We're a small start-up selling to university robotics labs, and five of them want the same thing: a low indoor research robot with a camera and sonar that their students can program and rewire. It drives both ways, steering by sonar one way and by camera the other. We need the first units in labs this year, then about 20 a year. Parts and bought units should stay under €2,500 a robot, with no money for tooling. We have a small machine shop with printers, and local firms for sheet metal, castings, mouldings, extrusions, machining, finishing and circuit boards.

It works on dry, level lab floors that can be out by 5 mm under any one wheel. Keep it within 600 mm long, 460 wide and 620 high, and under 25 kg so one person can lift it. It has to turn round in an 800 mm aisle, do at least 0.5 m/s and run 3 hours on a charge. It carries 5 kg of the lab's own gear, in two lots of 2.5 kg. The drive supply is 24 V, because the labs have those chargers. Their computer takes 12 V and 8 W.

The sonar should cover at least 70 degrees ahead, plus straight out to each side. At the other end the robot must notice when it touches something. The camera is a 60 g ball type with a 1/4-20 tripod thread. It should sit at least 450 mm up and tilt by hand from level to 40 degrees down. A stop button must halt the robot within 200 mm from full speed without shutting the computer down. Students should be able to see the electronics and get at them.

The designer's answer:

I start with the loads. The robot may weigh 25 kg; I aim for 22, so with 5 kg aboard it is 27 kg, or 265 N on the floor. The 800 mm aisle rules out car-type steering, so two driven wheels turn it on the spot. I call the sonar end the front. The drive axle sits 92 mm behind the middle of the deck, and the farthest point of the deck is then 342 mm from the turning centre: a 684 mm circle.

**Keeping four wheels on a poor floor**

One castor in the middle would need no springs. But it wants the low space where the batteries should lie, and it narrows the base. I estimate the loaded centre of mass at 95 mm ahead of the axle and 210 mm up. There, the tipping line would be 180 × (1 − 95/269) = 116 mm from the centre line. With two castors at ±132 mm it is 163 mm, so I take two and spring them.

With the forks trailing forward, each castor carries 265 × 95/291/2 = 43 N. About 7 N of that is the leg's own weight, so the spring holds 36 N. A coil of 3.2 mm wire, 34.8 mm mean diameter and 7 turns gives 3.6 N/mm and stands compressed by 10 mm. The leg travels 12 mm up and 7 mm down. In a 5 mm dip, 18 N still presses the castor down.

The castor is offset from its slide. Its contact point can swing to 60 mm from the rod. In a plain bore the length of the 44 mm guide block, friction would be 2 × 0.2 × 60/44, over half the load, and the leg would hardly follow. So a 12 mm case-hardened rod runs in two ball bushes 74 mm apart, in a holder that reaches down inside the spring. For shocks I take 150 N per castor: 150 × 60/74 = 122 N on a bush rated 410 N. A second pin in a plain bush stops the leg turning.

**Drive**

The controller ramps speed at 1.5 m/s². That takes 27 × 1.5 = 40 N, plus about 8 N of rolling drag. On a 100 mm radius this is 4.8 N m, or 2.4 N m a wheel. A 36 mm planetary gearmotor gives 3 N m at 60 rpm and 6 N m at peak, so a 200 mm tyre runs at 0.63 m/s.

Putting the wheel straight on the gearbox shaft saves parts, but every bump then goes into the gearbox bearings. I give each wheel a 12 mm C45 axle in two 6001 bearings. The tyre's middle is only 7 mm outside the outer bearing's, so a 90 N wheel load puts 90 × 21/14 = 135 N on it. A 12 N m jaw coupling carries torque only. The two motors lie end to end with 9 mm between their tails, and the whole stack comes to 416 mm across the axle caps. The bearing housings, hubs and dished rims are turned from 6061 bar. At 40 a year of each, castings would need patterns and still have to be machined.

**Batteries and the stop**

Lithium packs would save several kilos. Sealed lead-acid blocks are cheap and sold everywhere, and the mass limit has room for them, so the price aim decides. Two 12 V 7 Ah blocks in series feed the drives. They stand on the floor plate between the castor legs, low and ahead of the axle. A third block on the deck feeds the computer and sensors. Separate supplies keep motor surges off the computer, and let the stop button cut the drives alone. One stop relay cuts the motor bridges; the other brakes each motor through a resistor. A separate reset is needed to drive again. The button stands on top of the shelf, beside the mast, in reach from both sides. On the side wall, between tyre and deck, a hand reaching for it could meet the turning tyre. With level floors I leave out holding brakes.

**Chassis and deck**

A welded frame would need a jig and would pull the axle bores out of line. I use a screwed box of 5052 sheet: 2.28 mm walls with clinch nuts and a 3.04 mm floor, all laser-cut, with bends only in the side walls. The housings are spigoted through the side walls. The deck is 4.76 mm thick so that it takes M3 and M4 threads directly. It weighs 0.17 m² × 4.76 mm × 2.68 = 2.2 kg. In steel of that thickness it would be about 6.4 kg, and the robot would pass 25 kg.

The controller, the sonar board and the ranging module stand open on the deck. The shelf over the sonar board and the computer is clear 5 mm acrylic, so students can see them too. The power board's case has a lid of clear 1.5 mm acrylic, as a metal one would hide the board. With 25 N in the middle of its 206 mm span, and 141 mm of width left beside the holes, the shelf sees 1290/587 = 2.2 MPa. At a hole's edge that can at most triple, to about 7 MPa, against some 10 MPa that acrylic bears for long.

**Seeing and touching**

Six transducers sit 15.5 degrees apart in a rolled band under the deck, and one looks out to each side. Fewer, wider steps would leave gaps straight ahead, where it drives.

The camera stands on a 19 mm tube that passes through the shelf. A plate there steadies it, so a knock on the camera doesn't have to be held by the foot alone. The foot and tilt head are printed in PETG, since 20 a year don't pay for a mould. The slot in the head stops the tilt at level and at 45 degrees, and a knob holds it by friction.

At the camera end, an acetal bar carries a bought rubber safety edge. The controller caps the speed this way at 0.5 m/s. Should the cap fail, the moving robot holds 27 × 0.63²/2 = 5.4 J. The edge gives 12 mm, so a full-speed hit averages 450 N and may peak near 1,000 N. The bar's two brackets are therefore steel; the thin rear wall behind them has still to be tested at that load.

**Wiring, assembly and service**

Leads pass the deck through three 17 mm bushings, and the sonar leads are coaxial. The leads to the driver board hang in loops, so the rear panel can be drawn back 60 mm and unplugged.

The floor, side walls and cross members go together first, then the drive units, rear panel, battery strap and front panel. Legs, wheels and bumper follow. The drive batteries slide in from the front up to a lip, and a padded cover clamps them; its four screws free them again. The deck comes on with its sonar band fitted, then boards, mast and the shelf with its stop button. The deck battery lifts off hook-and-loop tape to be charged.

**Check against the brief**

- Size: met. 540 × 416 mm, and 562 mm high with the camera at 45 degrees, when its aerial stands highest.
- Mass: 22 kg by estimate, to be weighed.
- Turning in 800 mm: met, 684 mm for the deck and about 695 mm if a castor points straight outwards.
- Speed: met, 0.63 m/s sonar first and 0.5 m/s camera first, where it is capped.
- Payload: met in the shelf and drives by the sums above. Room is tighter than strength: the lot on the deck has to stand at its right edge, where 66 mm is free beside the shelf. Whether their gear fits there has to be asked of the labs. A hard stop could slide a lot onto a foot, so two 25 mm straps come with the robot. One goes over the shelf's lot and through the shelf's side windows, the other over the deck's lot and through two slots 200 mm apart.
- Uneven floor: met, 7 mm down and 12 mm up. Payload and the way the forks trail shift the standing height by up to about 2 mm, which still leaves more than 5 mm each way.
- Supplies: met in nominal voltage, 24 V for the drives and 12 V for the computer. The labs must still say whether their computer runs down to 10.6 V, where its battery cuts off, and whether their chargers suit lead-acid blocks. The deck battery needs a 12 V charger of its own, which comes with the robot.
- Three hours: to be tested. The deck battery gives about 1 A, so 3 Ah of its 7. Rolling needs about 0.4 N m a motor. Three hours at full rated torque would take 6 Ah, which a 7 Ah lead-acid block may not give at that rate. We don't know yet how hard the labs will drive; near that load the blocks must be larger.
- Sonar: met, 77.5 degrees between the outer axes, plus both sides. There is a blind wedge between the arc and each side unit, and the band, 246 mm up, can miss low objects close by. At this end only a jump in motor current would then stop the robot, so a touch edge or a low sensor for it has to be worked out.
- Camera: met, 505 mm up at its lowest, level to 45 degrees.
- Touch: missed. The edge notices walls, furniture legs and people, as it closes its contact within 3 mm, but things that lie wholly below 128 mm or above 150 mm pass it. A jump in motor current also stops the drives, for when shelf, mast or load hits; how light a touch it feels is to be tested. On a touch the controller brakes at 3 m/s², twice its usual ramp, which leaves (265 × 95 − 81 × 210)/291/2 = 14 N on each castor. From the capped 0.5 m/s that takes 0.5²/6 = 42 mm plus any delay, and the edge has 9 mm left, so the robot will push what it hits. Labs should drive slowly near people. The edge must be deeper, within the 60 mm of length left, and more edges must cover this end from near the floor up to the deck. The depth needed to stop and the way to carry those edges have to be worked out.
- Stopping in 200 mm: I estimate 120 mm, to be tested, along with whether the castors stay down.
- Access to the electronics: missed for the driver board, which is out of sight and needs the rear panel drawn back; met for the others. The controller and the ranging module stand open. The sonar board and the computer are reached through the shelf's open ends, as the shelf lifts off only after the tilt head and the stop button's two leads. The power board shows through its lid, and needs the deck battery lifted off and then the lid. The driver board must move from the rear wall to the underside of the clear shelf; how its leads get there, and still let the shelf lift off, has to be worked out.
- Cost: not costed. Lead-acid blocks, bought castors and gearmotors, and pieces without tooling serve it, but everything has to be priced against the €2,500 before release, with the charger and straps, which aren't in the parts list yet.
- First units this year: not shown. Delivery times and the open changes need a dated plan.
- Programming and rewiring: not shown. Camera, radio and controller take all three USB ports, so free ports for students have to be worked out, and so does the software.

The model that follows has neither the deeper edge and the further ones nor the driver board's new place, nor a low sensor or edge at the sonar end, and all three matters hold up release.

design.py (build123d, millimetres) builds the pieces and their assembly, and ends with product, the parts list, where each made piece names the folder of its shop programs. Its other words: bodies: what moves as one, the first standing still; joins: how the copies of a body hold; joints: a tree, each at 0 in the pose drawn; holds_by: the pair that keeps a setting, or hand, or load; stops: copies that meet at the end of a range; rolls: how it runs on the floor; springs: their two ends; cables: drawn only; order: each copy with the way it comes from, and how far; show: about six seconds of the product at work; along: threaded on before the wire is fixed; carries: the load of its use; yearly: how many are made in a year; spec: the ratings, loads, sizes and flows of such a product; drives: what moves each axis; tools: tool points with their payload; tolerances: datums, sizes and fits that matter, by piece. Part 1 of 3:

FILE: design.py
import math

from build123d import *


# The castor and sonar end (-y) is called the front, and +x is the left side. The robot drives both ways; the camera looks along +y.
SIDES = (1, -1)
UP, DOWN, BACK, FORE, LEFT, RIGHT = (0, 0, 1), (0, 0, -1), (0, 1, 0), (0, -1, 0), (1, 0, 0), (-1, 0, 0)
ABOVE, BELOW = (Align.CENTER, Align.CENTER, Align.MIN), (Align.CENTER, Align.CENTER, Align.MAX)

# Stock gauges, inner bend radii and holes
THIN_T, PANEL_T, FLOOR_T, PLATE_T, ACRYLIC_T, BOARD_T = 1.52, 2.28, 3.04, 4.76, 5, 1.6
THIN_R, PANEL_R, STEEL_R, ACRYLIC_R = 2, 2.5, 5, 5
CLEAR = {3: 3.4, 4: 4.5, 5: 5.5, 10: 10.5}
CLINCH_HOLE = {3: 4.2, 5: 6.4}
SINK_D = 11.2  # ISO 10642 M5 head

# Chassis box
BOX_X, BOX_FRONT, BOX_REAR, BOX_BOTTOM, BOX_TOP = 143, -82, 166, 50, 250
FLANGE = 24  # of the side panels
FLANGE_GAP = 6.5  # from a corner to the flange's end
SCREW_X = 128
ROW_Y = (-60, 42, 144)  # floor screws and deck spacers
ROW_Z = (64, 150, 236)  # screws of the rear panel
LEG_ROW_Z = ROW_Z[::2]  # screws of the leg plates and the front panel
WALL_X = 141  # half width of floor, front and rear panel
FLOOR_FRONT = -108
NOSE_X, NOSE_FRONT, NOSE_TOP, NOSE_FLANGE_X = 71, -153, 190, 89
NOSE_SCREWS = [(s * 82, z) for s in SIDES for z in (70, 170)]
HATCH_X, HATCH_TOP = 68, 174  # battery opening in the front panel
VENT_PITCH, VENT_COUNT, VENT_L, VENT_W, VENT_Z = 14, 11, 50, 5, 100  # rear panel
ANGLE_W, ANGLE_T, ANGLE_L, ANGLE_HOLE = 19.05, 3.175, 272, 11.5  # cross members
SPACER_H = 20
EDGING_L, EDGING_H, EDGING_T = 120, 6, 1.2  # where leads cross the front panel
EYE_AT, EYE_HOLE, EYE_BORE, EYE_D, EYE_LIP = (-95, 122), 12, 8, 16, 2  # grommet of the bumper's lead in the rear panel

# Fittings of the left panel, as (y, z)
WINDOW_AT, WINDOW_W, WINDOW_H = (-26, 179), 50, 94
SWITCH_PANEL_W, SWITCH_PANEL_H = 58, 124
SWITCH_SCREWS = [(y, z) for y in (-16, 16) for z in (-55, 55)]  # from the window's middle
ROCKER_UP, RESET_UP, SOCKET_UP = 24, -8, -32  # above the window's middle
LAMP_AT, FUSE_AT, HANDLE_AT = (-65, 181), ((24, 221), (24, 196)), (8, 191)
ROCKER_CUT, ROCKER_TILT = (22, 28.5), 8
FITTING_HOLE, STOP_HOLE, FITTING_PANEL = 12.2, 16.2, 2
SOCKET_TAGS = {"pin": 0, "sleeve": -4, "break": 4}  # across the back of the 5.5 x 2.5 charge socket; the break contact meets the sleeve until a plug enters
HANDLE_PITCH, HANDLE_D, HANDLE_H = 55, 6, 20

# Batteries, 12 V 7 Ah with 6.3 mm blades
CELL_L, CELL_W, CELL_H = 151, 65, 95
BLADE_X, BLADE_Y, BLADE_Z = -59, 22, 99
INNER_CELL_X, INNER_CELL_Y = 32.6, -71
PAD_L, PAD_W, PAD_T, PAD_Z = 124, 30, 8, 95  # foam in the nose, squeezed by 2.5: it presses the batteries on the strap's lip
CUSHION_L, CUSHION_W, CUSHION_T, CUSHION_NOSE, CUSHION_TIP = 50, PAD_T, 4, 16, 1  # foam wedges that take up the batteries' play
STRAP_X, STRAP_FOOT_X, STRAP_W, STRAP_Y, STRAP_LIP, STRAP_LIP_W = 69, 92, 56, -30, 22, 110  # a fixed tunnel that the batteries slide into
STRAP_PLAY = 2.8
STRAP_H = CELL_H + STRAP_PLAY + THIN_T
STRAP_SCREWS = [(s * 81, y) for s in SIDES for y in (-19, 19)]
CLIP_X, CLIP_W, CLIP_T, CLIP_EYE = 30, 19, 1.5, (9, 5)  # cable clips on the strap
INLINE_L, INLINE_W, INLINE_T, INLINE_CAP = 32, 14, 12, (20, 14, 9)  # fuse holders at the batteries' plus blades
DRIVE_FUSE_AT, DECK_FUSE_AT = (46, -88), (-20, 88)  # (x, y) on the left battery's lid; (x, height) on the deck battery's back

# Drive: stations along the axle
AXLE_Y, AXLE_Z = 92, 100
TYRE_D, TYRE_W, TYRE_X, TYRE_SHOULDER, TYRE_GRIP = 200, 50, 180, 20, 2
MOTOR_X = 115
MOTOR_D, MOTOR_GEAR_L, MOTOR_CAN_L, MOTOR_ENCODER_L = 36, 39.5, 57, 14
MOTOR_SHAFT_D, MOTOR_SHAFT_L, MOTOR_FLAT, MOTOR_BOSS_D, MOTOR_PCD, MOTOR_TAP_L = 8, 20, 3, 22, 28, 7
MOTOR_PLUG_R = 22
MOTOR_PLATE_T, PILOT_H, PILOT_BORE, PLATE_PCD, PLATE_TAP_L = 5, 3, 34.5, 47, 9
SPIGOT_D, CHAMBER_D, HOUSING_D, HOUSING_T, HOUSING_PCD, NOSE_D, SHOULDER_BORE = 56, 38, 81, 7, 70, 38, 25.6
HOUSING_IN = MOTOR_X + MOTOR_PLATE_T
CHAMBER_END, BEARING_X, HOUSING_OUT, NOSE_CONE = 152, 155, 181, 8
BOSS_PLAY, PILOT_PLAY, STUB_D = 0.1, 0.08, 7.98
BEARING_BORE, BEARING_D, BEARING_W, BEARING_SPLIT = 12, 28, 8, 17.1  # 6001-2RS
SLEEVE_D, SLEEVE_BORE, SLEEVE_L = 16, 12.1, 6
OUTER_BEARING_X = BEARING_X + BEARING_W + SLEEVE_L
GROOVE_X, GROOVE_D, GROOVE_W = OUTER_BEARING_X + BEARING_W + 0.2, 29.4, 1.3  # DIN 472, 28 x 1.2
AXLE_IN, COLLAR_X, AXLE_OUT, AXLE_TAP_L = 141, 151, 203.5, 13
COUPLING_D, COUPLING_L, COUPLING_HUB, COUPLING_SLIT = 25, 26, 9, 1
COUPLING_X = COLLAR_X - COUPLING_L  # it stops on the axle's collar, 2 clear of the gearbox screws
CLAMP_END, CLAMP_OFFSET, CLAMP_SEAT, CLAMP_BORE = 4.5, 7.5, 3, 6  # each hub's clamping screw
CLAMPS = ((CLAMP_END, 1), (COUPLING_L - CLAMP_END, -1))  # along the coupling, and the way that the head faces
ACCESS_D = (6.5, 4)  # the inner hole passes the screw, the outer one its key
HUB_X = OUTER_BEARING_X + BEARING_W + SLEEVE_L
HUB_D, HUB_T, HUB_L, HUB_PILOT_D, HUB_SEAT_D = 64, 8, 21, 33.9, 11.98
CAP_D, CAP_T = 20, 4
KEY_X, KEY_L, KEY_W, KEY_DEPTH, KEYWAY_TO = 193, 16, 4, 2.5, 7.8  # DIN 6885 A 4 x 4 x 16
RIM_D, RIM_SEAT_D, RIM_DISH_D, RIM_BORE, RIM_LIP, RIM_WEB, BEAD_W = 88, 78, 71, 34, 3, 4, 41
RIM_JOINT_X = HUB_X + HUB_T + RIM_WEB
INNER_RIM_L = RIM_JOINT_X - (TYRE_X - BEAD_W / 2) + RIM_LIP
OUTER_RIM_L = TYRE_X + BEAD_W / 2 - RIM_JOINT_X + RIM_LIP
RIM_PCD, RIM_BOLTS = 54, 5

# Castor legs
CASTOR_X, CASTOR_Y, CASTOR_D, CASTOR_W, CASTOR_H, CASTOR_TRAIL, CASTOR_STEM_L = 132, -177, 50, 18, 70, 22, 30
ROD_X, ROD_Y, PIN_Y = 116, -143, -108
BUMP, DROOP = 12, 7  # the leg's travel up and down from where it stands under the robot's weight
CARRIER_L, CARRIER_W, CARRIER_T, CARRIER_R = 80, 48, 19, 12
CARRIER_TOP = CASTOR_H + CARRIER_T
LEG_PLATE_W, LEG_PLATE_H, LEG_PLATE_Z = 50, 188, 150
LEG_SCREW_X = (SCREW_X, 2 * ROD_X - SCREW_X)
LEG_FACE_Y = BOX_FRONT - PANEL_T - PLATE_T
GUIDE_W, GUIDE_H, GUIDE_Z, GUIDE_NOSE, GUIDE_CHAMFER = 38.1, 44.45, 180, 19.05, 8
GUIDE_TOP, GUIDE_BORE = GUIDE_Z + GUIDE_H, 28
GUIDE_SCREWS, GUIDE_TAP_L = [(x, z) for x in (-12, 12) for z in (-13, 13)], 13
BUSH_BORE, BUSH_D, BUSH_L, BUSH_FLANGE_D, BUSH_FLANGE_T = 10, 12, 10, 18, 1  # the guide pin's plain bush
BALL_BUSH_D, BALL_BUSH_L, BALL_BUSH_SPAN, BALL_BUSH_RING, BALL_BUSH_ROOT = 21, 30, 23, 1.3, 20  # LM12UU
SEAT_D, SEAT_T, SEAT_PILOT_D, SEAT_H = 40, 2.5, 30, 7.5
SPRING_D, SPRING_WIRE, SPRING_COILS, SPRING_SAG = 38, 3.2, 7, 10  # 3.6 N/mm: 36 N as it stands, 11 N at full droop
SPRING_L = GUIDE_Z - SEAT_T - CARRIER_TOP
BUFFER_BORE, BUFFER_D, BUFFER_T = 16, 28, 5
ROD_Z = CARRIER_TOP + SEAT_H
ROD_D, ROD_COLLAR_D, ROD_COLLAR_L, ROD_FLATS, ROD_FOOT_L, ROD_TIP_L = 12, 15, 5, 13, 24, 14
ROD_L = GUIDE_TOP + DROOP - ROD_Z
ROD_RELIEF_D, RELIEF_W, ROD_CENTRE, ROD_LAND = 6.2, 2.15, 3, 0.8  # the land centres the stop washer
STOP_WASHER = (8.4, 24, 2)  # ISO 7093 M8
HOLDER_Z, HOLDER_D = ROD_Z + BUFFER_T + BUMP, GUIDE_BORE - 0.04  # it reaches down inside the spring, to set the ball bushes far apart
HOLDER_L = GUIDE_TOP - HOLDER_Z
HOLDER_RIM, HOLDER_GROOVE_D, HOLDER_GROOVE_W = 2.5, 22, 1.1  # DIN 472, 21 x 1
HOLDER_GROOVES = (HOLDER_RIM, HOLDER_L - HOLDER_RIM - HOLDER_GROOVE_W)
BALL_BUSH_Z = HOLDER_Z + HOLDER_RIM + HOLDER_GROOVE_W
BUSH_SPACER_D, BUSH_SPACER_BORE = 20.8, 17
BUSH_SPACER_L = HOLDER_L - 2 * (HOLDER_RIM + HOLDER_GROOVE_W + BALL_BUSH_L)
PIN_D, PIN_L, PIN_HOLE, PIN_FIT, PIN_FOOT_L = 9.525, 110, 9, 0.04, 17

# Bumper
BUMPER_L, BUMPER_W, BUMPER_T, BUMPER_Y, BUMPER_TOP, BUMPER_R, BUMPER_HEEL_R, BUMPER_EDGE = 410, 75, 22, 215, 150, 62, 8, 4
STRIP_W, STRIP_FOOT, STRIP_FOOT_T, STRIP_GRIP = 20, 4.5, 3, 0.4  # the outer 20 are a rubber safety edge; its foot is pressed into a groove
STRIP_GROOVE, STRIP_LEAD_X = 5, -60
BRACKET_X, BRACKET_W, BRACKET_L, BRACKET_H = 105, 32, 96, 66
BRACKET_SCREW_Z, BUMPER_BOLT_Y = (175, 203), (228, 254)

# Deck and sonar band
DECK_D, DECK_W, DECK_CORNER = 500, 394, 50
DECK_Z = BOX_TOP + SPACER_H
DECK_TOP = DECK_Z + PLATE_T
BAND_R, BAND_Y, BAND_H, BAND_ARC, BAND_X, BAND_END, BAND_CORNER = 212, -37, 50, 45, 160, -92, 5
TAB_L, TAB_W, TAB_RELIEF = 30, 22, 2
TAB_SCREWS = [(s * 147, y) for s in SIDES for y in (-114, -100)]
SONAR_PITCH, SIDE_SONAR_Y, SONAR_DROP = 15.5, -151, 24
SONAR_ANGLES = [(k - 2.5) * SONAR_PITCH for k in range(6)]
SONAR_HOLE, SONAR_CAN_D, SONAR_CAN_H, SONAR_D, SONAR_T, SONAR_BACK_D, SONAR_BACK_H = 39, 38.4, 2.6, 43, 3, 32, 6
RING_BORE, RING_T, RING_SQUEEZE = 33, 4, 1.3  # foam
RETAINER_W, RETAINER_H, RETAINER_FLANGE, RETAINER_SCREWS = 46, 47, 18, ((-12, -11), (12, -11))
RETAINER_BACK = SONAR_T + RING_T - RING_SQUEEZE
GROMMET_AT, GROMMET_HOLE, GROMMET_BORE = ((-20, -20), (30, -38), (89, 107)), 20, 17
TOGGLE_AT = (163, 96)
LASH_AT, LASH_L, LASH_W = ((-164, -80), (-164, 120)), 28, 4  # slots for the strap over the lab's gear

# On the deck
DECK_CELL_Y = -173
TRAY_L, TRAY_W, TRAY_R, TRAY_GAP, TRAY_PLAY = 186, 82, 5, 10, 1
TAPE_L, TAPE_W, TAPE_T, TAPE_Y = 140, 25, 3, 17  # hook-and-loop strips under the battery
TRAY_SCREWS = [(s * 85, y) for s in SIDES for y in (-30, 30)]
CASE_AT, CASE_L, CASE_W, CASE_H = (15, -93), 214, 66, 51
LID_L, LID_H, LID_DROP = 188, 55, 18
LID_X = (LID_L - CASE_L) / 2
LID_SCREW_X, LID_SCREW_Z = (-80, 54), 43
LID_VENT_PITCH, LID_VENT_COUNT, LID_VENT_L, LID_VENT_W = 10, 15, 36, 2.5
POST_H = 10
SHELF_X, SHELF_FRONT, SHELF_REAR, SHELF_H, SHELF_FOOT_X = 108, 12, 185, 118, 131
SHELF_Y = (SHELF_FRONT + SHELF_REAR) / 2
SHELF_TOP = DECK_TOP + SHELF_H
SHELF_WINDOW_L, SHELF_WINDOW_H, SHELF_WINDOW_Z = 120, 70, 55
SHELF_SCREWS = [(s * 122, y) for s in SIDES for y in (24, 173)]
SHELF_NOTCH = 13  # in the feet, over the deck screws
STOP_AT = (80, 44)  # on top of the shelf, away from the tyres
COMPUTER_AT, COMPUTER_SIZE = (-63, 90), (105, 70, 32)
RADIO_AT, RADIO_SIZE = (45, 135), (65, 45, 26)
COMPUTER_PORTS, RADIO_PORTS, USB_PLUG_L = (-30, -10, 10), (10,), 30
ADAPTER_AT, ADAPTER_SIZE = (174, -88), (30, 64, 13)
RANGER_AT, RANGER_SIZE = (157, 43), (44, 56)
EAR_L, EAR_T, EAR_HOLE = 10, 2, 5.5

# Boards: size
BOARD_HOLE, BOARD_INSET, BOARD_R = 3.2, 5, 3
POWER_AT, POWER_SIZE = (43, CASE_AT[1]), (150, 56)
POWER_PLUGS = {"battery": (-66, -8), "computer": (-66, 8), "switch": (66, 12), "controller": (66, 0), "sonar": (66, -12)}
CONTROL_AT, CONTROL_SIZE = (105, -22), (100, 60)
CONTROL_PLUGS = {"supply": (12, -23), "drive": (30, 0), "sonar": (16, 23), "monitor": (-14, 23), "serial": (43, -6)}
SONAR_BOARD_AT, SONAR_BOARD_SIZE = (64, 54), (74, 82)
CHANNEL_X, CHANNEL_Y = -30, [(k - 3.5) * 7.5 for k in range(8)]
SONAR_PLUGS = {"supply": (31, -20), "link": (8, -35), "logic": (31, 20), "echo": (-16, 35)}
DRIVER_Z, DRIVER_SIZE, DRIVER_POST_H = 178, (130, 90), 10
DRIVER_PLUGS = {"battery": (57, 12), "stop": (47, 37), "reset": (33, 37), "monitor": (2, 37), "link": (-30, 37), "bumper": (-57, 12), "left": (32, -38), "right": (-32, -38)}

# Mast and camera
MAST_Y, MAST_D, MAST_WALL, MAST_SOCKET = 35, 19.05, 1.6, 19.4
FOOT_D, FOOT_T, FOOT_COLLAR_D, FOOT_H, FOOT_PCD, FOOT_SCREW_Z = 50, 5, 27, 26, 40, 17
MAST_PLATE_L, MAST_PLATE_W, MAST_PLATE_Y = 96, 62, 44
MAST_PLATE_SCREWS = [(s * 38, y) for s in SIDES for y in (24, 64)]
LEAD_HOLE_Y, LEAD_HOLE_L, LEAD_HOLE_W = 58, 20, 10  # passes a USB-A plug
TILT_Z, TILT, TILT_MOST = 448, 22, 45
HEAD_D, HEAD_NECK_D, HEAD_UP, HEAD_DOWN, HEAD_SOCKET_L, HEAD_SCREW_Z = 28, 25, 28, 38, 16, -30
MAST_Z = DECK_TOP + FOOT_T
MAST_L = TILT_Z - HEAD_DOWN + HEAD_SOCKET_L - MAST_Z
MAST_HOLES = (FOOT_SCREW_Z - FOOT_T, TILT_Z + HEAD_SCREW_Z - MAST_Z)
TAPPING_PILOT, TAPPING_CLEAR = 2.3, 3.2
STALK_D, STALK_L, TONGUE_T, TONGUE_L, PIVOT_D = 12, 56, 6, 32, 6
TRIPOD_D, TRIPOD_PITCH, TRIPOD_L, TRIPOD_RELIEF_D = 6.35, 1.27, 7, 4.6  # 1/4-20 UNC camera thread
JAM_FLATS, JAM_H, STUD_Z = 11.1, 4, STALK_L - 7  # the jam nut locks the camera facing ahead
KNOB_D, KNOB_L, KNOB_SHANK_D, KNOB_SHANK_L, KNOB_PIN_D, KNOB_PIN_L, KNOB_THREAD_L = 18, 12, 9, 14, 5.92, 5, 12
TILT_NUT_X = -7
CAMERA_D, CAMERA_RISE, LENS_D, AERIAL_L = 42, 24, 22, 58
CAMERA_LEAD = (14, 0, 5)

# Threads: pitch, and (head diameter, head height, key) of the screws
PITCH = {3: 0.5, 4: 0.7, 5: 0.8, 8: 1.25, 10: 1.5}
CAP_HEAD = {3: (5.5, 3, 2.5), 4: (7, 4, 3), 5: (8.5, 5, 4)}
BUTTON_HEAD = {3: (5.7, 1.65, 2), 4: (7.6, 2.2, 2.5), 5: (9.5, 2.75, 3)}
WASHER = {4: (4.3, 9, 0.8), 5: (5.3, 10, 1), 10: (10.5, 20, 2)}
NUT = {4: (7, 3.2, 5), 5: (8, 4.7, 6.2), 8: (13, 6.8, 9.2), 10: (16, 8.4, 8.4), TRIPOD_D: (JAM_FLATS, JAM_H, JAM_H)}  # across flats, height, with the nylon ring


def at(origin, z=UP, x=None):
    """A place whose z axis points along z."""
    return Plane(origin, x_dir=x, z_dir=z).location


def ring_of(pcd, count, start=45):
    return [(pcd / 2 * math.cos(a), pcd / 2 * math.sin(a)) for a in (math.radians(start + k * 360 / count) for k in range(count))]


def corners(size, centre=(0, 0)):
    """The four mounting holes of a board."""
    return [(centre[0] + i * (size[0] / 2 - BOARD_INSET), centre[1] + j * (size[1] / 2 - BOARD_INSET)) for i in SIDES for j in SIDES]


def ears(size):
    return [(s * (size[0] / 2 + EAR_HOLE), 0) for s in SIDES]


def bent(plane, points, t, r):
    """The section of bent sheet: points lie on its middle plane, r is the inner radius."""
    with BuildSketch(plane) as section:
        with BuildLine():
            FilletPolyline(*points, radius=r + t / 2)
        trace(line_width=t)
    return section.sketch


def half_section(points):
    """Half the section of a round piece, as (radius, z)."""
    with BuildSketch(Plane.XZ) as section:
        with BuildLine():
            Polyline(*points, close=True)
        make_face()
    return section.sketch


def sonar_seats():
    """Where each transducer's flange bears on the band, from the right side round to the left; z looks out, y up."""
    z, side = DECK_Z - SONAR_DROP, BAND_X - THIN_T
    r = math.sqrt((BAND_R - THIN_T) ** 2 - (SONAR_D / 2) ** 2)
    arc = [Pos(0, BAND_Y, z) * Rot(0, 0, a) * at((0, -r, 0), FORE, LEFT) for a in SONAR_ANGLES]
    return [at((-side, SIDE_SONAR_Y, z), RIGHT, FORE), *arc, at((side, SIDE_SONAR_Y, z), LEFT, BACK)]


def retainer_screws():
    return [tuple((seat * Pos(x, 0, z - RETAINER_BACK)).position)[:2] for seat in sonar_seats() for x, z in RETAINER_SCREWS]


def side_nuts(s):
    """Seats of a side panel's clinch nuts: floor, front, rear, bearing housing, middle spacer."""
    x = s * (SCREW_X - BOX_X)
    return [*[at((x, y, BOX_BOTTOM + PANEL_T), UP) for y in ROW_Y],
            *[at((x, BOX_FRONT + PANEL_T, z), BACK) for z in LEG_ROW_Z],
            *[at((x, BOX_REAR - PANEL_T, z), FORE) for z in ROW_Z],
            *[at((-s * PANEL_T, AXLE_Y + y, AXLE_Z + z), (-s, 0, 0)) for y, z in ring_of(HOUSING_PCD, 4)],
            at((x, ROW_Y[1], BOX_TOP - PANEL_T), DOWN)]


FRONT_NUTS = [(s * LEG_SCREW_X[1], z) for s in SIDES for z in LEG_ROW_Z] + NOSE_SCREWS
BRACKET_SCREWS = [(s * BRACKET_X, z) for s in SIDES for z in BRACKET_SCREW_Z]
WALL_SCREWS = [(s * SCREW_X, z) for s in SIDES for z in ROW_Z]
ROW_SCREWS = [(s * SCREW_X, y) for s in SIDES for y in ROW_Y]
STRAP_HOLES = [(x, STRAP_Y + y) for x, y in STRAP_SCREWS]
DECK_POSTS = corners(CONTROL_SIZE, CONTROL_AT) + corners(SONAR_BOARD_SIZE, SONAR_BOARD_AT) + corners(RANGER_SIZE, RANGER_AT)
POWER_POSTS = corners(POWER_SIZE, POWER_AT)
EAR_SCREWS = [(COMPUTER_AT[0], COMPUTER_AT[1] + u) for u, _ in ears(COMPUTER_SIZE)] + [(RADIO_AT[0] + u, RADIO_AT[1]) for u, _ in ears(RADIO_SIZE)]
FOOT_SCREWS = [(x, MAST_Y + y) for x, y in ring_of(FOOT_PCD, 4)]
DECK_M3 = DECK_POSTS + POWER_POSTS + EAR_SCREWS + TAB_SCREWS + retainer_screws()
DECK_M4 = SHELF_SCREWS + FOOT_SCREWS + [(x, DECK_CELL_Y + y) for x, y in TRAY_SCREWS]


# ---------------------------------------------------------------- Chassis

def make_floor_plate():
    with BuildPart() as plate:
        with BuildSketch() as outline:
            with Locations((0, FLOOR_FRONT)):
                Rectangle(2 * WALL_X, BOX_REAR + PANEL_T - FLOOR_FRONT, align=(Align.CENTER, Align.MIN))
            with Locations((0, NOSE_FRONT)):
                Rectangle(2 * NOSE_X, FLOOR_FRONT - NOSE_FRONT, align=(Align.CENTER, Align.MIN))
            fillet(outline.vertices(), 4)
            with Locations(*ROW_SCREWS, *STRAP_HOLES):
                Circle(CLEAR[5] / 2, mode=Mode.SUBTRACT)
        extrude(amount=FLOOR_T)
    return plate.part


def make_side_panel(s):
    """A pan with four flanges. The origin lies in its outer face."""
    web, tip, h = -s * PANEL_T / 2, -s * FLANGE, PANEL_T / 2
    with BuildPart() as panel:
        extrude(bent(Plane.XZ.offset(-BOX_FRONT - FLANGE_GAP), [(tip, BOX_BOTTOM + h), (web, BOX_BOTTOM + h), (web, BOX_TOP - h), (tip, BOX_TOP - h)], PANEL_T, PANEL_R),
                BOX_REAR - BOX_FRONT - 2 * FLANGE_GAP, dir=BACK)
        extrude(bent(Plane.XY.offset(BOX_BOTTOM + FLANGE_GAP), [(tip, BOX_FRONT + h), (web, BOX_FRONT + h), (web, BOX_REAR - h), (tip, BOX_REAR - h)], PANEL_T, PANEL_R),
                BOX_TOP - BOX_BOTTOM - 2 * FLANGE_GAP, dir=UP)
        with Locations(*side_nuts(s)):
            Cylinder(CLINCH_HOLE[5] / 2, PANEL_T, align=BELOW, mode=Mode.SUBTRACT)
        with Locations(*[(s * (SCREW_X - BOX_X), y, BOX_TOP) for y in ROW_Y[::2]]):
            Cylinder(CLEAR[5] / 2, PANEL_T, align=BELOW, mode=Mode.SUBTRACT)
        with BuildSketch(Plane.YZ):
            with Locations((AXLE_Y, AXLE_Z)):
                Circle(SPIGOT_D / 2 + 0.2)
            if s > 0:  # the left panel carries the controls
                with Locations(WINDOW_AT):
                    RectangleRounded(WINDOW_W, WINDOW_H, 2)
                    with Locations(*SWITCH_SCREWS):
                        Circle(CLEAR[3] / 2)
                with Locations(LAMP_AT, *FUSE_AT):
                    Circle(FITTING_HOLE / 2)
                with Locations(HANDLE_AT), GridLocations(0, HANDLE_PITCH, 1, 2):
                    Circle(CLEAR[3] / 2)
        extrude(amount=PANEL_T, both=True, mode=Mode.SUBTRACT)
    return panel.part


def make_left_panel():
    return make_side_panel(1)


def make_right_panel():
    return make_side_panel(-1)


def make_front_panel():
    with BuildPart() as panel:
        with BuildSketch():
            with Locations((0, BOX_BOTTOM + 0.5)):
                RectangleRounded(2 * WALL_X, BOX_TOP - BOX_BOTTOM - 0.5, 3, align=(Align.CENTER, Align.MIN))
            RectangleRounded(2 * HATCH_X, 2 * HATCH_TOP, 6, mode=Mode.SUBTRACT)
            with Locations(*[(s * SCREW_X, z) for s in SIDES for z in LEG_ROW_Z]):
                Circle(CLEAR[5] / 2, mode=Mode.SUBTRACT)
            with Locations(*FRONT_NUTS):
                Circle(CLINCH_HOLE[5] / 2, mode=Mode.SUBTRACT)
        extrude(amount=PANEL_T)
    return panel.part


def make_rear_panel():
    with BuildPart() as panel:
        with BuildSketch():
            with Locations((0, BOX_BOTTOM + 0.5)):
                RectangleRounded(2 * WALL_X, BOX_TOP - BOX_BOTTOM - 0.5, 3, align=(Align.CENTER, Align.MIN))
            with Locations(*WALL_SCREWS):
                Circle(CLEAR[5] / 2, mode=Mode.SUBTRACT)
            with Locations(*BRACKET_SCREWS):
                Circle(CLINCH_HOLE[5] / 2, mode=Mode.SUBTRACT)
            with Locations(*corners(DRIVER_SIZE, (0, DRIVER_Z))):
                Circle(CLINCH_HOLE[3] / 2, mode=Mode.SUBTRACT)
            with Locations((0, VENT_Z)), GridLocations(VENT_PITCH, 0, VENT_COUNT, 1):
                SlotOverall(VENT_L, VENT_W, rotation=90, mode=Mode.SUBTRACT)
            with Locations(EYE_AT):
                Circle(EYE_HOLE / 2, mode=Mode.SUBTRACT)
        extrude(amount=PANEL_T)
    return panel.part


def make_cross_member():
    """An angle along x with its heel on the axis."""
    with BuildPart() as angle:
        with BuildSketch(Plane.YZ):
            Rectangle(ANGLE_W, ANGLE_T, align=Align.MIN)
            Rectangle(ANGLE_T, ANGLE_W, align=Align.MIN)
        extrude(amount=ANGLE_L / 2, both=True)
        with Locations(*[(s * SCREW_X, ANGLE_HOLE, 0) for s in SIDES]):
            Hole(CLINCH_HOLE[5] / 2)
    return angle.part


def make_battery_cover():
    """The nose between the legs. The origin lies in the front panel's face, at floor level."""
    h, deep = THIN_T / 2, NOSE_FRONT - BOX_FRONT + PANEL_T
    bottom, gap = BOX_BOTTOM + 0.5, THIN_R + THIN_T + 1
    with BuildPart() as cover:
        hat = [(-NOSE_FLANGE_X, -h), (h - NOSE_X, -h), (h - NOSE_X, deep + h), (NOSE_X - h, deep + h), (NOSE_X - h, -h), (NOSE_FLANGE_X, -h)]
        extrude(bent(Plane.XY.offset(bottom), hat, THIN_T, THIN_R), NOSE_TOP - gap - bottom, dir=UP)
        extrude(bent(Plane.YZ, [(deep + h, NOSE_TOP - 2 * gap), (deep + h, NOSE_TOP - h), (-1, NOSE_TOP - h)], THIN_T, THIN_R), NOSE_X - gap, both=True)
        with BuildSketch(Plane.XZ):
            with Locations(*NOSE_SCREWS):
                Circle(CLEAR[5] / 2)
        extrude(amount=THIN_T, mode=Mode.SUBTRACT)
    return cover.part


def make_battery_strap():
    h, top = THIN_T / 2, STRAP_H - THIN_T / 2
    stop = INNER_CELL_Y + CELL_L / 2 - STRAP_Y + h
    with BuildPart() as strap:
        hat = [(-STRAP_FOOT_X, h), (h - STRAP_X, h), (h - STRAP_X, top), (STRAP_X - h, top), (STRAP_X - h, h), (STRAP_FOOT_X, h)]
        extrude(bent(Plane.XZ, hat, THIN_T, THIN_R), STRAP_W / 2, both=True)
        extrude(bent(Plane.YZ, [(0, top), (stop, top), (stop, STRAP_H - STRAP_LIP)], THIN_T, THIN_R), STRAP_LIP_W / 2, both=True)  # the batteries stop on this lip
        with Locations(*STRAP_SCREWS):
            Hole(CLINCH_HOLE[5] / 2)
    return strap.part


def make_battery_pad():
    with BuildPart() as pad:
        with BuildSketch():
            RectangleRounded(PAD_L, PAD_W, 3)
        extrude(amount=PAD_T)
    return pad.part


def make_battery_cushion():
    """Its back lies on the x axis, and its nose leads the battery in from -x."""
    end = CUSHION_L / 2
    with BuildPart() as cushion:
        with BuildSketch():
            Polygon((-end, 0), (end, 0), (end, CUSHION_T), (CUSHION_NOSE - end, CUSHION_T), (-end, CUSHION_TIP), align=None)
        extrude(amount=CUSHION_W)
    return cushion.part


def make_switch_panel():
    with BuildPart() as panel:
        with BuildSketch():
            RectangleRounded(SWITCH_PANEL_W, SWITCH_PANEL_H, 3)
            with Locations(*SWITCH_SCREWS):
                Circle(CLINCH_HOLE[3] / 2, mode=Mode.SUBTRACT)
            with Locations((0, ROCKER_UP)):
                Rectangle(*ROCKER_CUT, mode=Mode.SUBTRACT)
            with Locations((0, RESET_UP), (0, SOCKET_UP)):
                Circle(FITTING_HOLE / 2, mode=Mode.SUBTRACT)
        extrude(amount=THIN_T)
    return panel.part


def bumper_plan(inset):
    """What the bumper covers, inset from its striking face."""
    with BuildSketch() as plan:
        Rectangle(BUMPER_L - 2 * inset, BUMPER_W - inset, align=(Align.CENTER, Align.MIN))
        fillet(plan.vertices().group_by(Axis.Y)[-1], BUMPER_R - inset)
    return plan.sketch


def make_bumper():
    with BuildPart() as bar:
        extrude(bumper_plan(STRIP_W), BUMPER_T, dir=DOWN)
        with BuildSketch(Plane.XY.offset(-BUMPER_T / 2)):  # groove for the safety edge
            add(bumper_plan(0))
            add(bumper_plan(STRIP_W + STRIP_GROOVE), mode=Mode.SUBTRACT)
        extrude(amount=STRIP_FOOT_T / 2, both=True, mode=Mode.SUBTRACT)
        with Locations(*[(s * BRACKET_X, y - BUMPER_Y) for s in SIDES for y in BUMPER_BOLT_Y]):
            Hole(CLEAR[5] / 2)
    return bar.part


def make_bumper_bracket():
    h = PLATE_T / 2
    with BuildPart() as bracket:
        extrude(bent(Plane.YZ, [(h, BRACKET_H), (h, h), (BRACKET_L, h)], PLATE_T, STEEL_R), BRACKET_W / 2, both=True)
        fillet(bracket.edges().filter_by(Axis.Z).group_by(Axis.Y)[-1] + bracket.edges().filter_by(Axis.Y).group_by(Axis.Z)[-1], 6)
        with Locations(*[(0, y - BOX_REAR - PANEL_T) for y in BUMPER_BOLT_Y], *[at((0, 0, z - BUMPER_TOP), BACK) for z in BRACKET_SCREW_Z]):
            Cylinder(CLEAR[5] / 2, PLATE_T, align=ABOVE, mode=Mode.SUBTRACT)
    return bracket.part


# ---------------------------------------------------------------- Drive units and wheels: z runs outward along the axle

def make_bearing_housing():
    """The origin lies in the face that bears on the side panel."""
    back, floor, seat, groove, end = (x - BOX_X for x in (HOUSING_IN, CHAMBER_END, BEARING_X, GROOVE_X, HOUSING_OUT))
    with BuildPart() as housing:
        revolve(half_section([(CHAMBER_D / 2, back), (SPIGOT_D / 2, back), (SPIGOT_D / 2, 0), (HOUSING_D / 2, 0), (HOUSING_D / 2, HOUSING_T), (NOSE_D / 2 + NOSE_CONE, HOUSING_T),
                              (NOSE_D / 2, HOUSING_T + NOSE_CONE), (NOSE_D / 2, end), (BEARING_D / 2, end), (BEARING_D / 2, seat), (SHOULDER_BORE / 2, seat), (SHOULDER_BORE / 2, floor),
                              (CHAMBER_D / 2, floor)]), Axis.Z)
        rims = housing.edges().filter_by(GeomType.CIRCLE).group_by(Axis.Z)
        chamfer(rims[0] + rims[-1], 0.5)
        with Locations((0, 0, groove)):
            Cylinder(GROOVE_D / 2, GROOVE_W, align=ABOVE, mode=Mode.SUBTRACT)
        with Locations(*ring_of(HOUSING_PCD, 4)):
            Hole(CLEAR[5] / 2)
        with Locations(*[(x, y, back) for x, y in ring_of(PLATE_PCD, 4)]):
            Cylinder(2, PLATE_TAP_L, align=ABOVE, mode=Mode.SUBTRACT)  # M4
        for (z, way), d in zip(CLAMPS, ACCESS_D):
            with Locations(at((0, CLAMP_OFFSET, COUPLING_X + z - BOX_X), (way, 0, 0))):
                Cylinder(d / 2, HOUSING_D, align=ABOVE, mode=Mode.SUBTRACT)  # the key reaches each clamping screw
    return housing.part


def make_motor_plate():
    bore, pilot, top = (MOTOR_BOSS_D + BOSS_PLAY) / 2, (CHAMBER_D - PILOT_PLAY) / 2, MOTOR_PLATE_T + PILOT_H
    with BuildPart() as plate:
        revolve(half_section([(bore, 0), (SPIGOT_D / 2, 0), (SPIGOT_D / 2, MOTOR_PLATE_T), (pilot, MOTOR_PLATE_T), (pilot, top), (PILOT_BORE / 2, top),
                              (PILOT_BORE / 2, MOTOR_PLATE_T), (bore, MOTOR_PLATE_T)]), Axis.Z)
        rims = plate.edges().filter_by(GeomType.CIRCLE).group_by(Axis.Z)
        chamfer(rims[0] + [rims[-1].sort_by(SortBy.RADIUS)[-1]], 0.5)
        with Locations(*ring_of(MOTOR_PCD, 4)):  # face of the 36 mm gearbox
            Hole(CLEAR[3] / 2)
        with Locations(*ring_of(PLATE_PCD, 4)):
            Hole(CLEAR[4] / 2)
    return plate.part


def make_axle():
    """The origin lies in the shoulder that the inner bearing stops on."""
    back, collar, hub, end = (x - BEARING_X for x in (AXLE_IN, COLLAR_X, HUB_X - SLEEVE_L, AXLE_OUT))
    stub = STUB_D / 2
    with BuildPart() as axle:
        revolve(half_section([(0, back), (stub, back), (stub, collar), (SLEEVE_D / 2, collar), (SLEEVE_D / 2, 0), (BEARING_BORE / 2, 0), (BEARING_BORE / 2, hub),
                              (HUB_SEAT_D / 2, hub), (HUB_SEAT_D / 2, end), (0, end)]), Axis.Z)
        rims = axle.edges().filter_by(GeomType.CIRCLE).group_by(Axis.Z)
        chamfer(rims[0] + rims[-1], 0.5)
        with Locations((0, 0, end)):
            Cylinder(2.5, AXLE_TAP_L, align=BELOW, mode=Mode.SUBTRACT)  # M5
        with BuildSketch(Plane.YZ.offset(BEARING_BORE / 2 - KEY_DEPTH)):
            with Locations((0, KEY_X - BEARING_X)):
                SlotOverall(KEY_L, KEY_W, rotation=90)
        extrude(amount=KEY_W, mode=Mode.SUBTRACT)
        with Locations((MOTOR_FLAT, 0, back)):
            Box(MOTOR_SHAFT_D, MOTOR_SHAFT_D, collar - back, align=(Align.MIN, Align.CENTER, Align.MIN), mode=Mode.SUBTRACT)  # flat for the coupling's D bore
    return axle.part


def make_axle_sleeve():
    with BuildPart() as sleeve:
        Cylinder(SLEEVE_D / 2, SLEEVE_L, align=ABOVE)
        Hole(SLEEVE_BORE / 2)
        chamfer(sleeve.edges().filter_by(GeomType.CIRCLE).group_by(Axis.Z)[-1], 0.3)
    return sleeve.part


def make_hub():
    with BuildPart() as hub:
        Cylinder(HUB_D / 2, HUB_T, align=ABOVE)
        Cylinder(HUB_PILOT_D / 2, HUB_L, align=ABOVE)
        Hole(BEARING_BORE / 2)
        rims = hub.edges().filter_by(GeomType.CIRCLE).group_by(Axis.Z)
        chamfer(rims[0] + rims[-1], 0.5)
        Box(KEYWAY_TO, KEY_W, HUB_L, align=(Align.MIN, Align.CENTER, Align.MIN), mode=Mode.SUBTRACT)
        with Locations(*ring_of(RIM_PCD, RIM_BOLTS, 0)):
            Hole(2.5)  # M5
    return hub.part


def make_axle_cap():
    with BuildPart() as cap:
        Cylinder(CAP_D / 2, CAP_T, align=ABOVE)
        chamfer(cap.edges().group_by(Axis.Z)[-1], 0.8)
        with Locations((0, 0, CAP_T)):
            CounterSinkHole(CLEAR[5] / 2, SINK_D / 2, counter_sink_angle=90)
    return cap.part


def make_rim(length):
    """A dished rim half. The origin lies in the face where the two halves meet."""
    with BuildPart() as rim:
        revolve(half_section([(RIM_BORE / 2, 0), (RIM_SEAT_D / 2, 0), (RIM_SEAT_D / 2, length - RIM_LIP), (RIM_D / 2, length - RIM_LIP), (RIM_D / 2, length),
                              (RIM_DISH_D / 2, length), (RIM_DISH_D / 2, RIM_WEB), (RIM_BORE / 2, RIM_WEB)]), Axis.Z)
        rims = rim.edges().filter_by(GeomType.CIRCLE).group_by(Axis.Z)
        chamfer(rims[0], 0.5)
        chamfer(rim.edges().filter_by(GeomType.CIRCLE).group_by(Axis.Z)[-1], 1)
        with Locations(*ring_of(RIM_PCD, RIM_BOLTS, 0)):
            Hole(CLEAR[5] / 2)
    return rim.part


def make_inner_rim():
    return make_rim(INNER_RIM_L)


def make_outer_rim():
    return make_rim(OUTER_RIM_L)



def make_leg_plate():
    with BuildPart() as plate:
        with BuildSketch():
            RectangleRounded(LEG_PLATE_W, LEG_PLATE_H, 4)
            with Locations(*[(x - ROD_X, z - LEG_PLATE_Z) for x in LEG_SCREW_X for z in LEG_ROW_Z]):
                Circle(CLEAR[5] / 2, mode=Mode.SUBTRACT)
        extrude(amount=PLATE_T)
        with Locations(*[(x, GUIDE_Z + GUIDE_H / 2 + z - LEG_PLATE_Z, PLATE_T) for x, z in GUIDE_SCREWS]):
            CounterSinkHole(CLEAR[5] / 2, SINK_D / 2, counter_sink_angle=90)
    return plate.part


def make_leg_guide():
    """The origin lies in the middle of the face that bears on the leg plate."""
    with BuildPart() as guide:
        Box(GUIDE_W, LEG_FACE_Y - ROD_Y + GUIDE_NOSE, GUIDE_H, align=(Align.CENTER, Align.MAX, Align.CENTER))
        chamfer(guide.edges().filter_by(Axis.Z).group_by(Axis.Y)[0], GUIDE_CHAMFER)
        with Locations((0, ROD_Y - LEG_FACE_Y)):
            Hole(GUIDE_BORE / 2)
        with Locations((0, PIN_Y - LEG_FACE_Y)):
            Hole(BUSH_D / 2)
        chamfer(guide.edges().filter_by(GeomType.CIRCLE), 0.4)
        with Locations(*[at((x, 0, z), BACK) for x, z in GUIDE_SCREWS]):
            Cylinder(2.5, GUIDE_TAP_L, align=BELOW, mode=Mode.SUBTRACT)  # M5
    return guide.part


def make_castor_carrier():
    """The origin lies on the swivel axis, half way through."""
    rod, pin = (ROD_X - CASTOR_X, ROD_Y - CASTOR_Y), (ROD_X - CASTOR_X, PIN_Y - CASTOR_Y)
    with BuildPart() as carrier:
        with BuildSketch() as outline:
            Rectangle(CARRIER_L, CARRIER_W)
            with Locations((-CARRIER_L / 2, 0)):
                Rectangle(CARRIER_W, pin[1] + CARRIER_R, align=Align.MIN)  # the tail under the spring
            fillet(outline.vertices(), CARRIER_R)
        extrude(amount=CARRIER_T / 2, both=True)
        Hole(CLEAR[10] / 2)
        with Locations(rod):
            Hole(5)  # M10
        with Locations(pin):
            Hole(PIN_HOLE / 2)
    return carrier.part


def make_leg_rod():
    land = ROD_L + ROD_LAND
    with BuildPart() as rod:
        revolve(half_section([(0, -ROD_FOOT_L), (5, -ROD_FOOT_L), (5, 0), (ROD_COLLAR_D / 2, 0), (ROD_COLLAR_D / 2, ROD_COLLAR_L), (ROD_D / 2, ROD_COLLAR_L),
                              (ROD_D / 2, ROD_L - 0.5), (ROD_D / 2 - 0.5, ROD_L),
                              (4, ROD_L), (4, land), (ROD_RELIEF_D / 2, land), (ROD_RELIEF_D / 2, land + RELIEF_W), (4, land + RELIEF_W),
                              (4, ROD_L + ROD_TIP_L), (0, ROD_L + ROD_TIP_L)]), Axis.Z)  # M10 below, set with thread lock; M8 above
        rims = rod.edges().filter_by(GeomType.CIRCLE).group_by(Axis.Z)
        chamfer(rims[0] + rims[-1], 1)
        with Locations(*[(s * (ROD_FLATS + ROD_COLLAR_D) / 2, 0) for s in SIDES]):
            Box(ROD_COLLAR_D, ROD_COLLAR_D, ROD_COLLAR_L, align=ABOVE, mode=Mode.SUBTRACT)  # spanner flats
    return rod.part


def make_guide_pin():
    with BuildPart() as pin:
        Cylinder(PIN_D / 2, PIN_L, align=ABOVE)
        Cylinder((PIN_HOLE + PIN_FIT) / 2, PIN_FOOT_L, align=BELOW)
        rims = pin.edges().filter_by(GeomType.CIRCLE).group_by(Axis.Z)
        chamfer(rims[0] + rims[-1], 0.8)
    return pin.part


def make_bush_holder():
    """Both ball bushes lie in its one reamed bore, and its flange seats the spring under the guide. The origin lies in its lower end."""
    flange = GUIDE_Z - HOLDER_Z
    with BuildPart() as holder:
        Cylinder(HOLDER_D / 2, HOLDER_L, align=ABOVE)
        with Locations((0, 0, flange)):
            Cylinder(SEAT_PILOT_D / 2, SEAT_H, align=BELOW)
            Cylinder(SEAT_D / 2, SEAT_T, align=BELOW)
        Hole(BALL_BUSH_D / 2)
        rims = holder.edges().filter_by(GeomType.CIRCLE).group_by(Axis.Z)
        chamfer(rims[0] + rims[-1] + [rims[1].sort_by(SortBy.RADIUS)[-1]], 0.5)
        with Locations(*[(0, 0, z) for z in HOLDER_GROOVES]):
            Cylinder(HOLDER_GROOVE_D / 2, HOLDER_GROOVE_W, align=ABOVE, mode=Mode.SUBTRACT)
    return holder.part


def make_bush_spacer():
    with BuildPart() as spacer:
        Cylinder(BUSH_SPACER_D / 2, BUSH_SPACER_L, align=ABOVE)
        chamfer(spacer.edges().filter_by(GeomType.CIRCLE), 0.4)
        Hole(BUSH_SPACER_BORE / 2)
    return spacer.part


def make_spring_pilot():
    with BuildPart() as pilot:
        Cylinder(SEAT_PILOT_D / 2, SEAT_H, align=ABOVE)
        chamfer(pilot.edges().group_by(Axis.Z)[-1], 1)
        Hole(CLEAR[10] / 2)
    return pilot.part


def make_ring(bore, outside, thick):
    with BuildPart() as ring:
        Cylinder(outside / 2, thick, align=ABOVE)
        Hole(bore / 2)
    return ring.part


def make_leg_spring():
    return make_ring(SPRING_D - 2 * SPRING_WIRE, SPRING_D, SPRING_L)


def make_leg_buffer():
    return make_ring(BUFFER_BORE, BUFFER_D, BUFFER_T)


# ---------------------------------------------------------------- Deck and sonar band

def make_deck():
    with BuildPart() as deck:
        with BuildSketch() as outline:
            Circle(DECK_D / 2)
            Rectangle(DECK_W, 2 * DECK_D, mode=Mode.INTERSECT)
            fillet([v for v in outline.vertices() if abs(v.X) > 1], DECK_CORNER)
            with Locations(*GROMMET_AT):
                Circle(GROMMET_HOLE / 2, mode=Mode.SUBTRACT)
            with Locations(*LASH_AT):
                SlotOverall(LASH_L, LASH_W, mode=Mode.SUBTRACT)
            with Locations(TOGGLE_AT):
                Circle(FITTING_HOLE / 2, mode=Mode.SUBTRACT)
        extrude(amount=PLATE_T)
        with Locations(*[(x, y, PLATE_T) for x, y in ROW_SCREWS]):
            CounterSinkHole(CLEAR[5] / 2, SINK_D / 2, counter_sink_angle=90)
        with Locations(*DECK_M3):
            Hole(1.5)  # M3
        with Locations(*DECK_M4):
            Hole(2)  # M4
    return deck.part


def band_plan(inset):
    """What the band encloses, inset from its outer face: an arc, two short tangents and two returns."""
    r, side, a = BAND_R - inset, BAND_X - inset, math.radians(BAND_ARC)
    toe = (r * math.sin(a), -r * math.cos(a))
    half = [toe, (side, toe[1] + (side - toe[0]) * math.tan(a)), (side, BAND_END - BAND_Y)]
    with BuildSketch() as plan:
        with BuildLine():
            ThreePointArc((-toe[0], toe[1]), (0, -r), toe)
            Polyline(*half, *[(-x, y) for x, y in half[::-1]])
        make_face()
        fillet(plan.vertices().group_by(Axis.Y)[1], THIN_R + THIN_T - inset)
    return plan.sketch


def make_sonar_band():
    """The origin lies on the axis of the arc, in the deck's underside."""
    h = THIN_T / 2
    side, end = BAND_X - h, BAND_END - BAND_Y
    with BuildPart() as band:
        extrude(band_plan(0), BAND_H, dir=DOWN)
        extrude(band_plan(THIN_T), BAND_H, dir=DOWN, mode=Mode.SUBTRACT)
        fillet(band.edges().filter_by(Axis.X).group_by(Axis.Y)[-1].group_by(Axis.Z)[0], BAND_CORNER)
        with Locations((0, end, 0)):  # the tabs are cut free and bent in under the deck
            Box(3 * BAND_X, TAB_L + TAB_RELIEF, THIN_R + THIN_T + 1, align=(Align.CENTER, Align.MAX, Align.MAX), mode=Mode.SUBTRACT)
        for s in SIDES:
            extrude(bent(Plane.XZ.offset(-end), [(s * side, -TAB_W), (s * side, -h), (s * (BAND_X - TAB_W), -h)], THIN_T, THIN_R), TAB_L, dir=FORE)
        with Locations(*[(x, y - BAND_Y) for x, y in TAB_SCREWS]):
            Hole(CLEAR[3] / 2)
        with Locations(*[Pos(0, -BAND_Y, -DECK_Z) * seat for seat in sonar_seats()]):
            Cylinder(SONAR_HOLE / 2, 4 * THIN_T, mode=Mode.SUBTRACT)
    return band.part


def make_sonar_retainer():
    """The origin lies on the transducer's axis, in the face that presses its ring."""
    h = THIN_T / 2
    with BuildPart() as retainer:
        extrude(bent(Plane.YZ, [(SONAR_DROP - RETAINER_H, -h), (SONAR_DROP - h, -h), (SONAR_DROP - h, -RETAINER_FLANGE)], THIN_T, THIN_R), RETAINER_W / 2, both=True)
        fillet(retainer.edges().filter_by(Axis.Z).group_by(Axis.Y)[0], SONAR_D / 2)
        chamfer(retainer.edges().filter_by(Axis.Y).group_by(Axis.Z)[0], 8)
        Hole(RING_BORE / 2)
        with Locations(*[at((x, SONAR_DROP, z), BACK) for x, z in RETAINER_SCREWS]):
            Cylinder(CLEAR[3] / 2, THIN_T, align=BELOW, mode=Mode.SUBTRACT)
    return retainer.part


def make_sonar_ring():
    return make_ring(RING_BORE, SONAR_D, RING_T)


# ---------------------------------------------------------------- On the deck

def make_tray_plate(window):
    with BuildPart() as plate:
        with BuildSketch():
            RectangleRounded(TRAY_L, TRAY_W, TRAY_R)
            if window:
                RectangleRounded(CELL_L + 2 * TRAY_PLAY, CELL_W + 2 * TRAY_PLAY, 2, mode=Mode.SUBTRACT)
            with Locations(*TRAY_SCREWS):
                Circle(CLEAR[4] / 2, mode=Mode.SUBTRACT)
        extrude(amount=ACRYLIC_T)
    return plate.part


def make_battery_tray():
    return make_tray_plate(False)


def make_battery_frame():
    return make_tray_plate(True)


def make_power_case():
    h, wall = THIN_T / 2, (CASE_W - THIN_T) / 2
    with BuildPart() as case:
        extrude(bent(Plane.YZ, [(-wall, CASE_H), (-wall, h), (wall, h), (wall, CASE_H)], THIN_T, THIN_R), CASE_L / 2, both=True)
        fillet(case.edges().filter_by(Axis.Y).group_by(Axis.Z)[-1], 3)
        with Locations(*[(x - CASE_AT[0], y - CASE_AT[1]) for x, y in POWER_POSTS]):
            Hole(CLEAR[3] / 2)
        with Locations(*[at((x, 0, LID_SCREW_Z), BACK) for x in LID_SCREW_X]):
            Hole(CLINCH_HOLE[3] / 2)
    return case.part


def make_power_lid():
    """The origin lies in the underside of the case."""
    top, wall = LID_H - THIN_T / 2, (CASE_W + THIN_T) / 2
    with BuildPart() as lid:
        extrude(bent(Plane.YZ, [(-wall, LID_H - LID_DROP), (-wall, top), (wall, top), (wall, LID_H - LID_DROP)], THIN_T, THIN_R), LID_L / 2, both=True)
        fillet(lid.edges().filter_by(Axis.Y).group_by(Axis.Z)[0], 3)
        with Locations(*[at((x - LID_X, 0, LID_SCREW_Z), BACK) for x in LID_SCREW_X]):
            Hole(CLEAR[3] / 2 + 0.3)
        with BuildSketch(Plane.XY.offset(LID_H)):
            with GridLocations(LID_VENT_PITCH, 0, LID_VENT_COUNT, 1):
                SlotOverall(LID_VENT_L, LID_VENT_W, rotation=90)
        extrude(amount=-THIN_T, mode=Mode.SUBTRACT)
    return lid.part

def make_shelf():
    """Hot-bent acrylic. The origin lies in the deck's top, under the shelf's middle."""
    h = ACRYLIC_T / 2
    hat = [(-SHELF_FOOT_X, h), (h - SHELF_X, h), (h - SHELF_X, SHELF_H - h), (SHELF_X - h, SHELF_H - h), (SHELF_X - h, h), (SHELF_FOOT_X, h)]
    with BuildPart() as shelf:
        extrude(bent(Plane.XZ, hat, ACRYLIC_T, ACRYLIC_R), (SHELF_REAR - SHELF_FRONT) / 2, both=True)
        ends = shelf.edges().filter_by(Axis.Z).group_by(Axis.X)
        fillet(ends[0] + ends[-1], 6)
        with BuildSketch(Plane.YZ):
            with Locations((0, SHELF_WINDOW_Z)):
                RectangleRounded(SHELF_WINDOW_L, SHELF_WINDOW_H, 12)
        extrude(amount=SHELF_X, both=True, mode=Mode.SUBTRACT)
        with BuildSketch(Plane.XY.offset(SHELF_H)):
            with Locations((0, -SHELF_Y)):
                with Locations(*SHELF_SCREWS, *MAST_PLATE_SCREWS):
                    Circle(CLEAR[5] / 2)  # room for the acrylic to grow
                with Locations((0, MAST_Y)):
                    Circle(MAST_D / 2 + 1.5)
                with Locations((0, LEAD_HOLE_Y)):
                    SlotOverall(LEAD_HOLE_L, LEAD_HOLE_W)
                with Locations(STOP_AT):
                    Circle(STOP_HOLE / 2)
                with Locations(*[(s * SHELF_FOOT_X, y) for s in SIDES for y in ROW_Y[1:]]):
                    SlotCenterToCenter(2 * (SHELF_FOOT_X - SCREW_X), SHELF_NOTCH)
        extrude(amount=-SHELF_H, mode=Mode.SUBTRACT)
    return shelf.part


def make_board(size):
    with BuildPart() as board:
        with BuildSketch():
            RectangleRounded(*size, BOARD_R)
            with Locations(*corners(size)):
                Circle(BOARD_HOLE / 2, mode=Mode.SUBTRACT)
        extrude(amount=BOARD_T)
    return board.part


def make_power_board():
    return make_board(POWER_SIZE)


def make_controller_board():
    return make_board(CONTROL_SIZE)


def make_sonar_board():
    return make_board(SONAR_BOARD_SIZE)


def make_driver_board():
    return make_board(DRIVER_SIZE)


# ---------------------------------------------------------------- Mast

def make_mast_foot():
    with BuildPart() as foot:
        Cylinder(FOOT_D / 2, FOOT_T, align=ABOVE)
        Cylinder(FOOT_COLLAR_D / 2, FOOT_H, align=ABOVE)
        chamfer(foot.edges().filter_by(GeomType.CIRCLE).group_by(Axis.Z)[1].sort_by(SortBy.RADIUS)[0], 1.5)
        with Locations((0, 0, FOOT_H)):
            CounterSinkHole(MAST_SOCKET / 2, MAST_SOCKET / 2 + 0.6, FOOT_H - FOOT_T, 90)
        with Locations(*ring_of(FOOT_PCD, 4)):
            Hole(CLEAR[4] / 2)
        with Locations(at((-HEAD_NECK_D / 2 + 0.5, 0, FOOT_SCREW_Z), RIGHT)):
            Cylinder(3.5, 3, align=ABOVE, mode=Mode.SUBTRACT)  # seat of the screw's head
            Cylinder(TAPPING_CLEAR / 2, 8, mode=Mode.SUBTRACT)
    return foot.part


def make_mast_tube():
    with BuildPart() as tube:
        Cylinder(MAST_D / 2, MAST_L, align=ABOVE)
        Hole(MAST_D / 2 - MAST_WALL)
        with Locations(*[at((0, 0, z), RIGHT) for z in MAST_HOLES]):
            Cylinder(TAPPING_PILOT / 2, MAST_D, align=ABOVE, mode=Mode.SUBTRACT)
    return tube.part


def make_mast_plate():
    with BuildPart() as plate:
        with BuildSketch():
            RectangleRounded(MAST_PLATE_L, MAST_PLATE_W, 3)
            with Locations((0, -MAST_PLATE_Y)):
                with Locations(*MAST_PLATE_SCREWS):
                    Circle(CLEAR[4] / 2, mode=Mode.SUBTRACT)
                with Locations((0, MAST_Y)):
                    Circle(MAST_SOCKET / 2, mode=Mode.SUBTRACT)
                with Locations((0, LEAD_HOLE_Y)):
                    SlotOverall(LEAD_HOLE_L, LEAD_HOLE_W, mode=Mode.SUBTRACT)
        extrude(amount=FLOOR_T)
    return plate.part


def make_tilt_head():
    """The origin lies on the tilt axis. The slot's two ends stop the stalk."""
    roof, r, far = HEAD_SOCKET_L - HEAD_DOWN, STALK_D / 2, 2 * HEAD_UP
    sin, cos = math.sin(math.radians(TILT_MOST)), math.cos(math.radians(TILT_MOST))
    with BuildPart() as head:
        revolve(half_section([(MAST_SOCKET / 2, -HEAD_DOWN), (HEAD_NECK_D / 2, -HEAD_DOWN), (HEAD_NECK_D / 2, roof), (HEAD_D / 2, roof + 8), (HEAD_D / 2, HEAD_UP),
                              (0, HEAD_UP), (0, roof + MAST_SOCKET / 2 - 0.2), (MAST_SOCKET / 2, roof - 0.2)]), Axis.Z)
        fillet(head.edges().filter_by(GeomType.CIRCLE).group_by(Axis.Z)[-1], 9)
        with BuildSketch(Plane.YZ.offset(-TONGUE_T / 2)):
            Circle(r + 0.5)
            Polygon((-r, 0), (r * cos, -r * sin), (r * cos + far * sin, far * cos - r * sin), (-r, far), align=None)
        extrude(amount=TONGUE_T + 0.5, mode=Mode.SUBTRACT)
        with Locations(at((0, 0, 0), LEFT)):
            Cylinder(KNOB_SHANK_D / 2 + 0.25, HEAD_D, align=ABOVE, mode=Mode.SUBTRACT)
            Hole(CLEAR[5] / 2)
        with BuildSketch(Plane.YZ.offset(TILT_NUT_X)):
            RegularPolygon(NUT[5][0] / 2 + 0.1, 6, major_radius=False, rotation=30)
        extrude(amount=-HEAD_D, mode=Mode.SUBTRACT)
        with Locations(at((-HEAD_NECK_D / 2 + 0.5, 0, HEAD_SCREW_Z), RIGHT)):
            Cylinder(3.5, 3, align=ABOVE, mode=Mode.SUBTRACT)  # seat of the screw's head
            Cylinder(TAPPING_CLEAR / 2, 8, mode=Mode.SUBTRACT)
    return head.part


def make_camera_stalk():
    r = STALK_D / 2
    with BuildPart() as stalk:
        revolve(half_section([(0, -r), (r, -r), (r, STUD_Z), (TRIPOD_RELIEF_D / 2, STUD_Z), (TRIPOD_RELIEF_D / 2, STUD_Z + RELIEF_W),
                              (TRIPOD_D / 2, STUD_Z + RELIEF_W), (TRIPOD_D / 2, STALK_L + TRIPOD_L), (0, STALK_L + TRIPOD_L)]), Axis.Z)
        chamfer(stalk.edges().filter_by(GeomType.CIRCLE).group_by(Axis.Z)[-1], 0.8)
        with Locations(*[(s * (TONGUE_T + STALK_D) / 2, 0, TONGUE_L) for s in SIDES]):
            Box(STALK_D, 2 * STALK_D, STALK_L, align=BELOW, mode=Mode.SUBTRACT)
        with BuildSketch(Plane.YZ):  # the tongue's round end
            Rectangle(2 * STALK_D, STALK_D, align=(Align.CENTER, Align.MAX))
            Circle(r + 0.01, mode=Mode.SUBTRACT)
            Circle(PIVOT_D / 2)
        extrude(amount=r, both=True, mode=Mode.SUBTRACT)
    return stalk.part
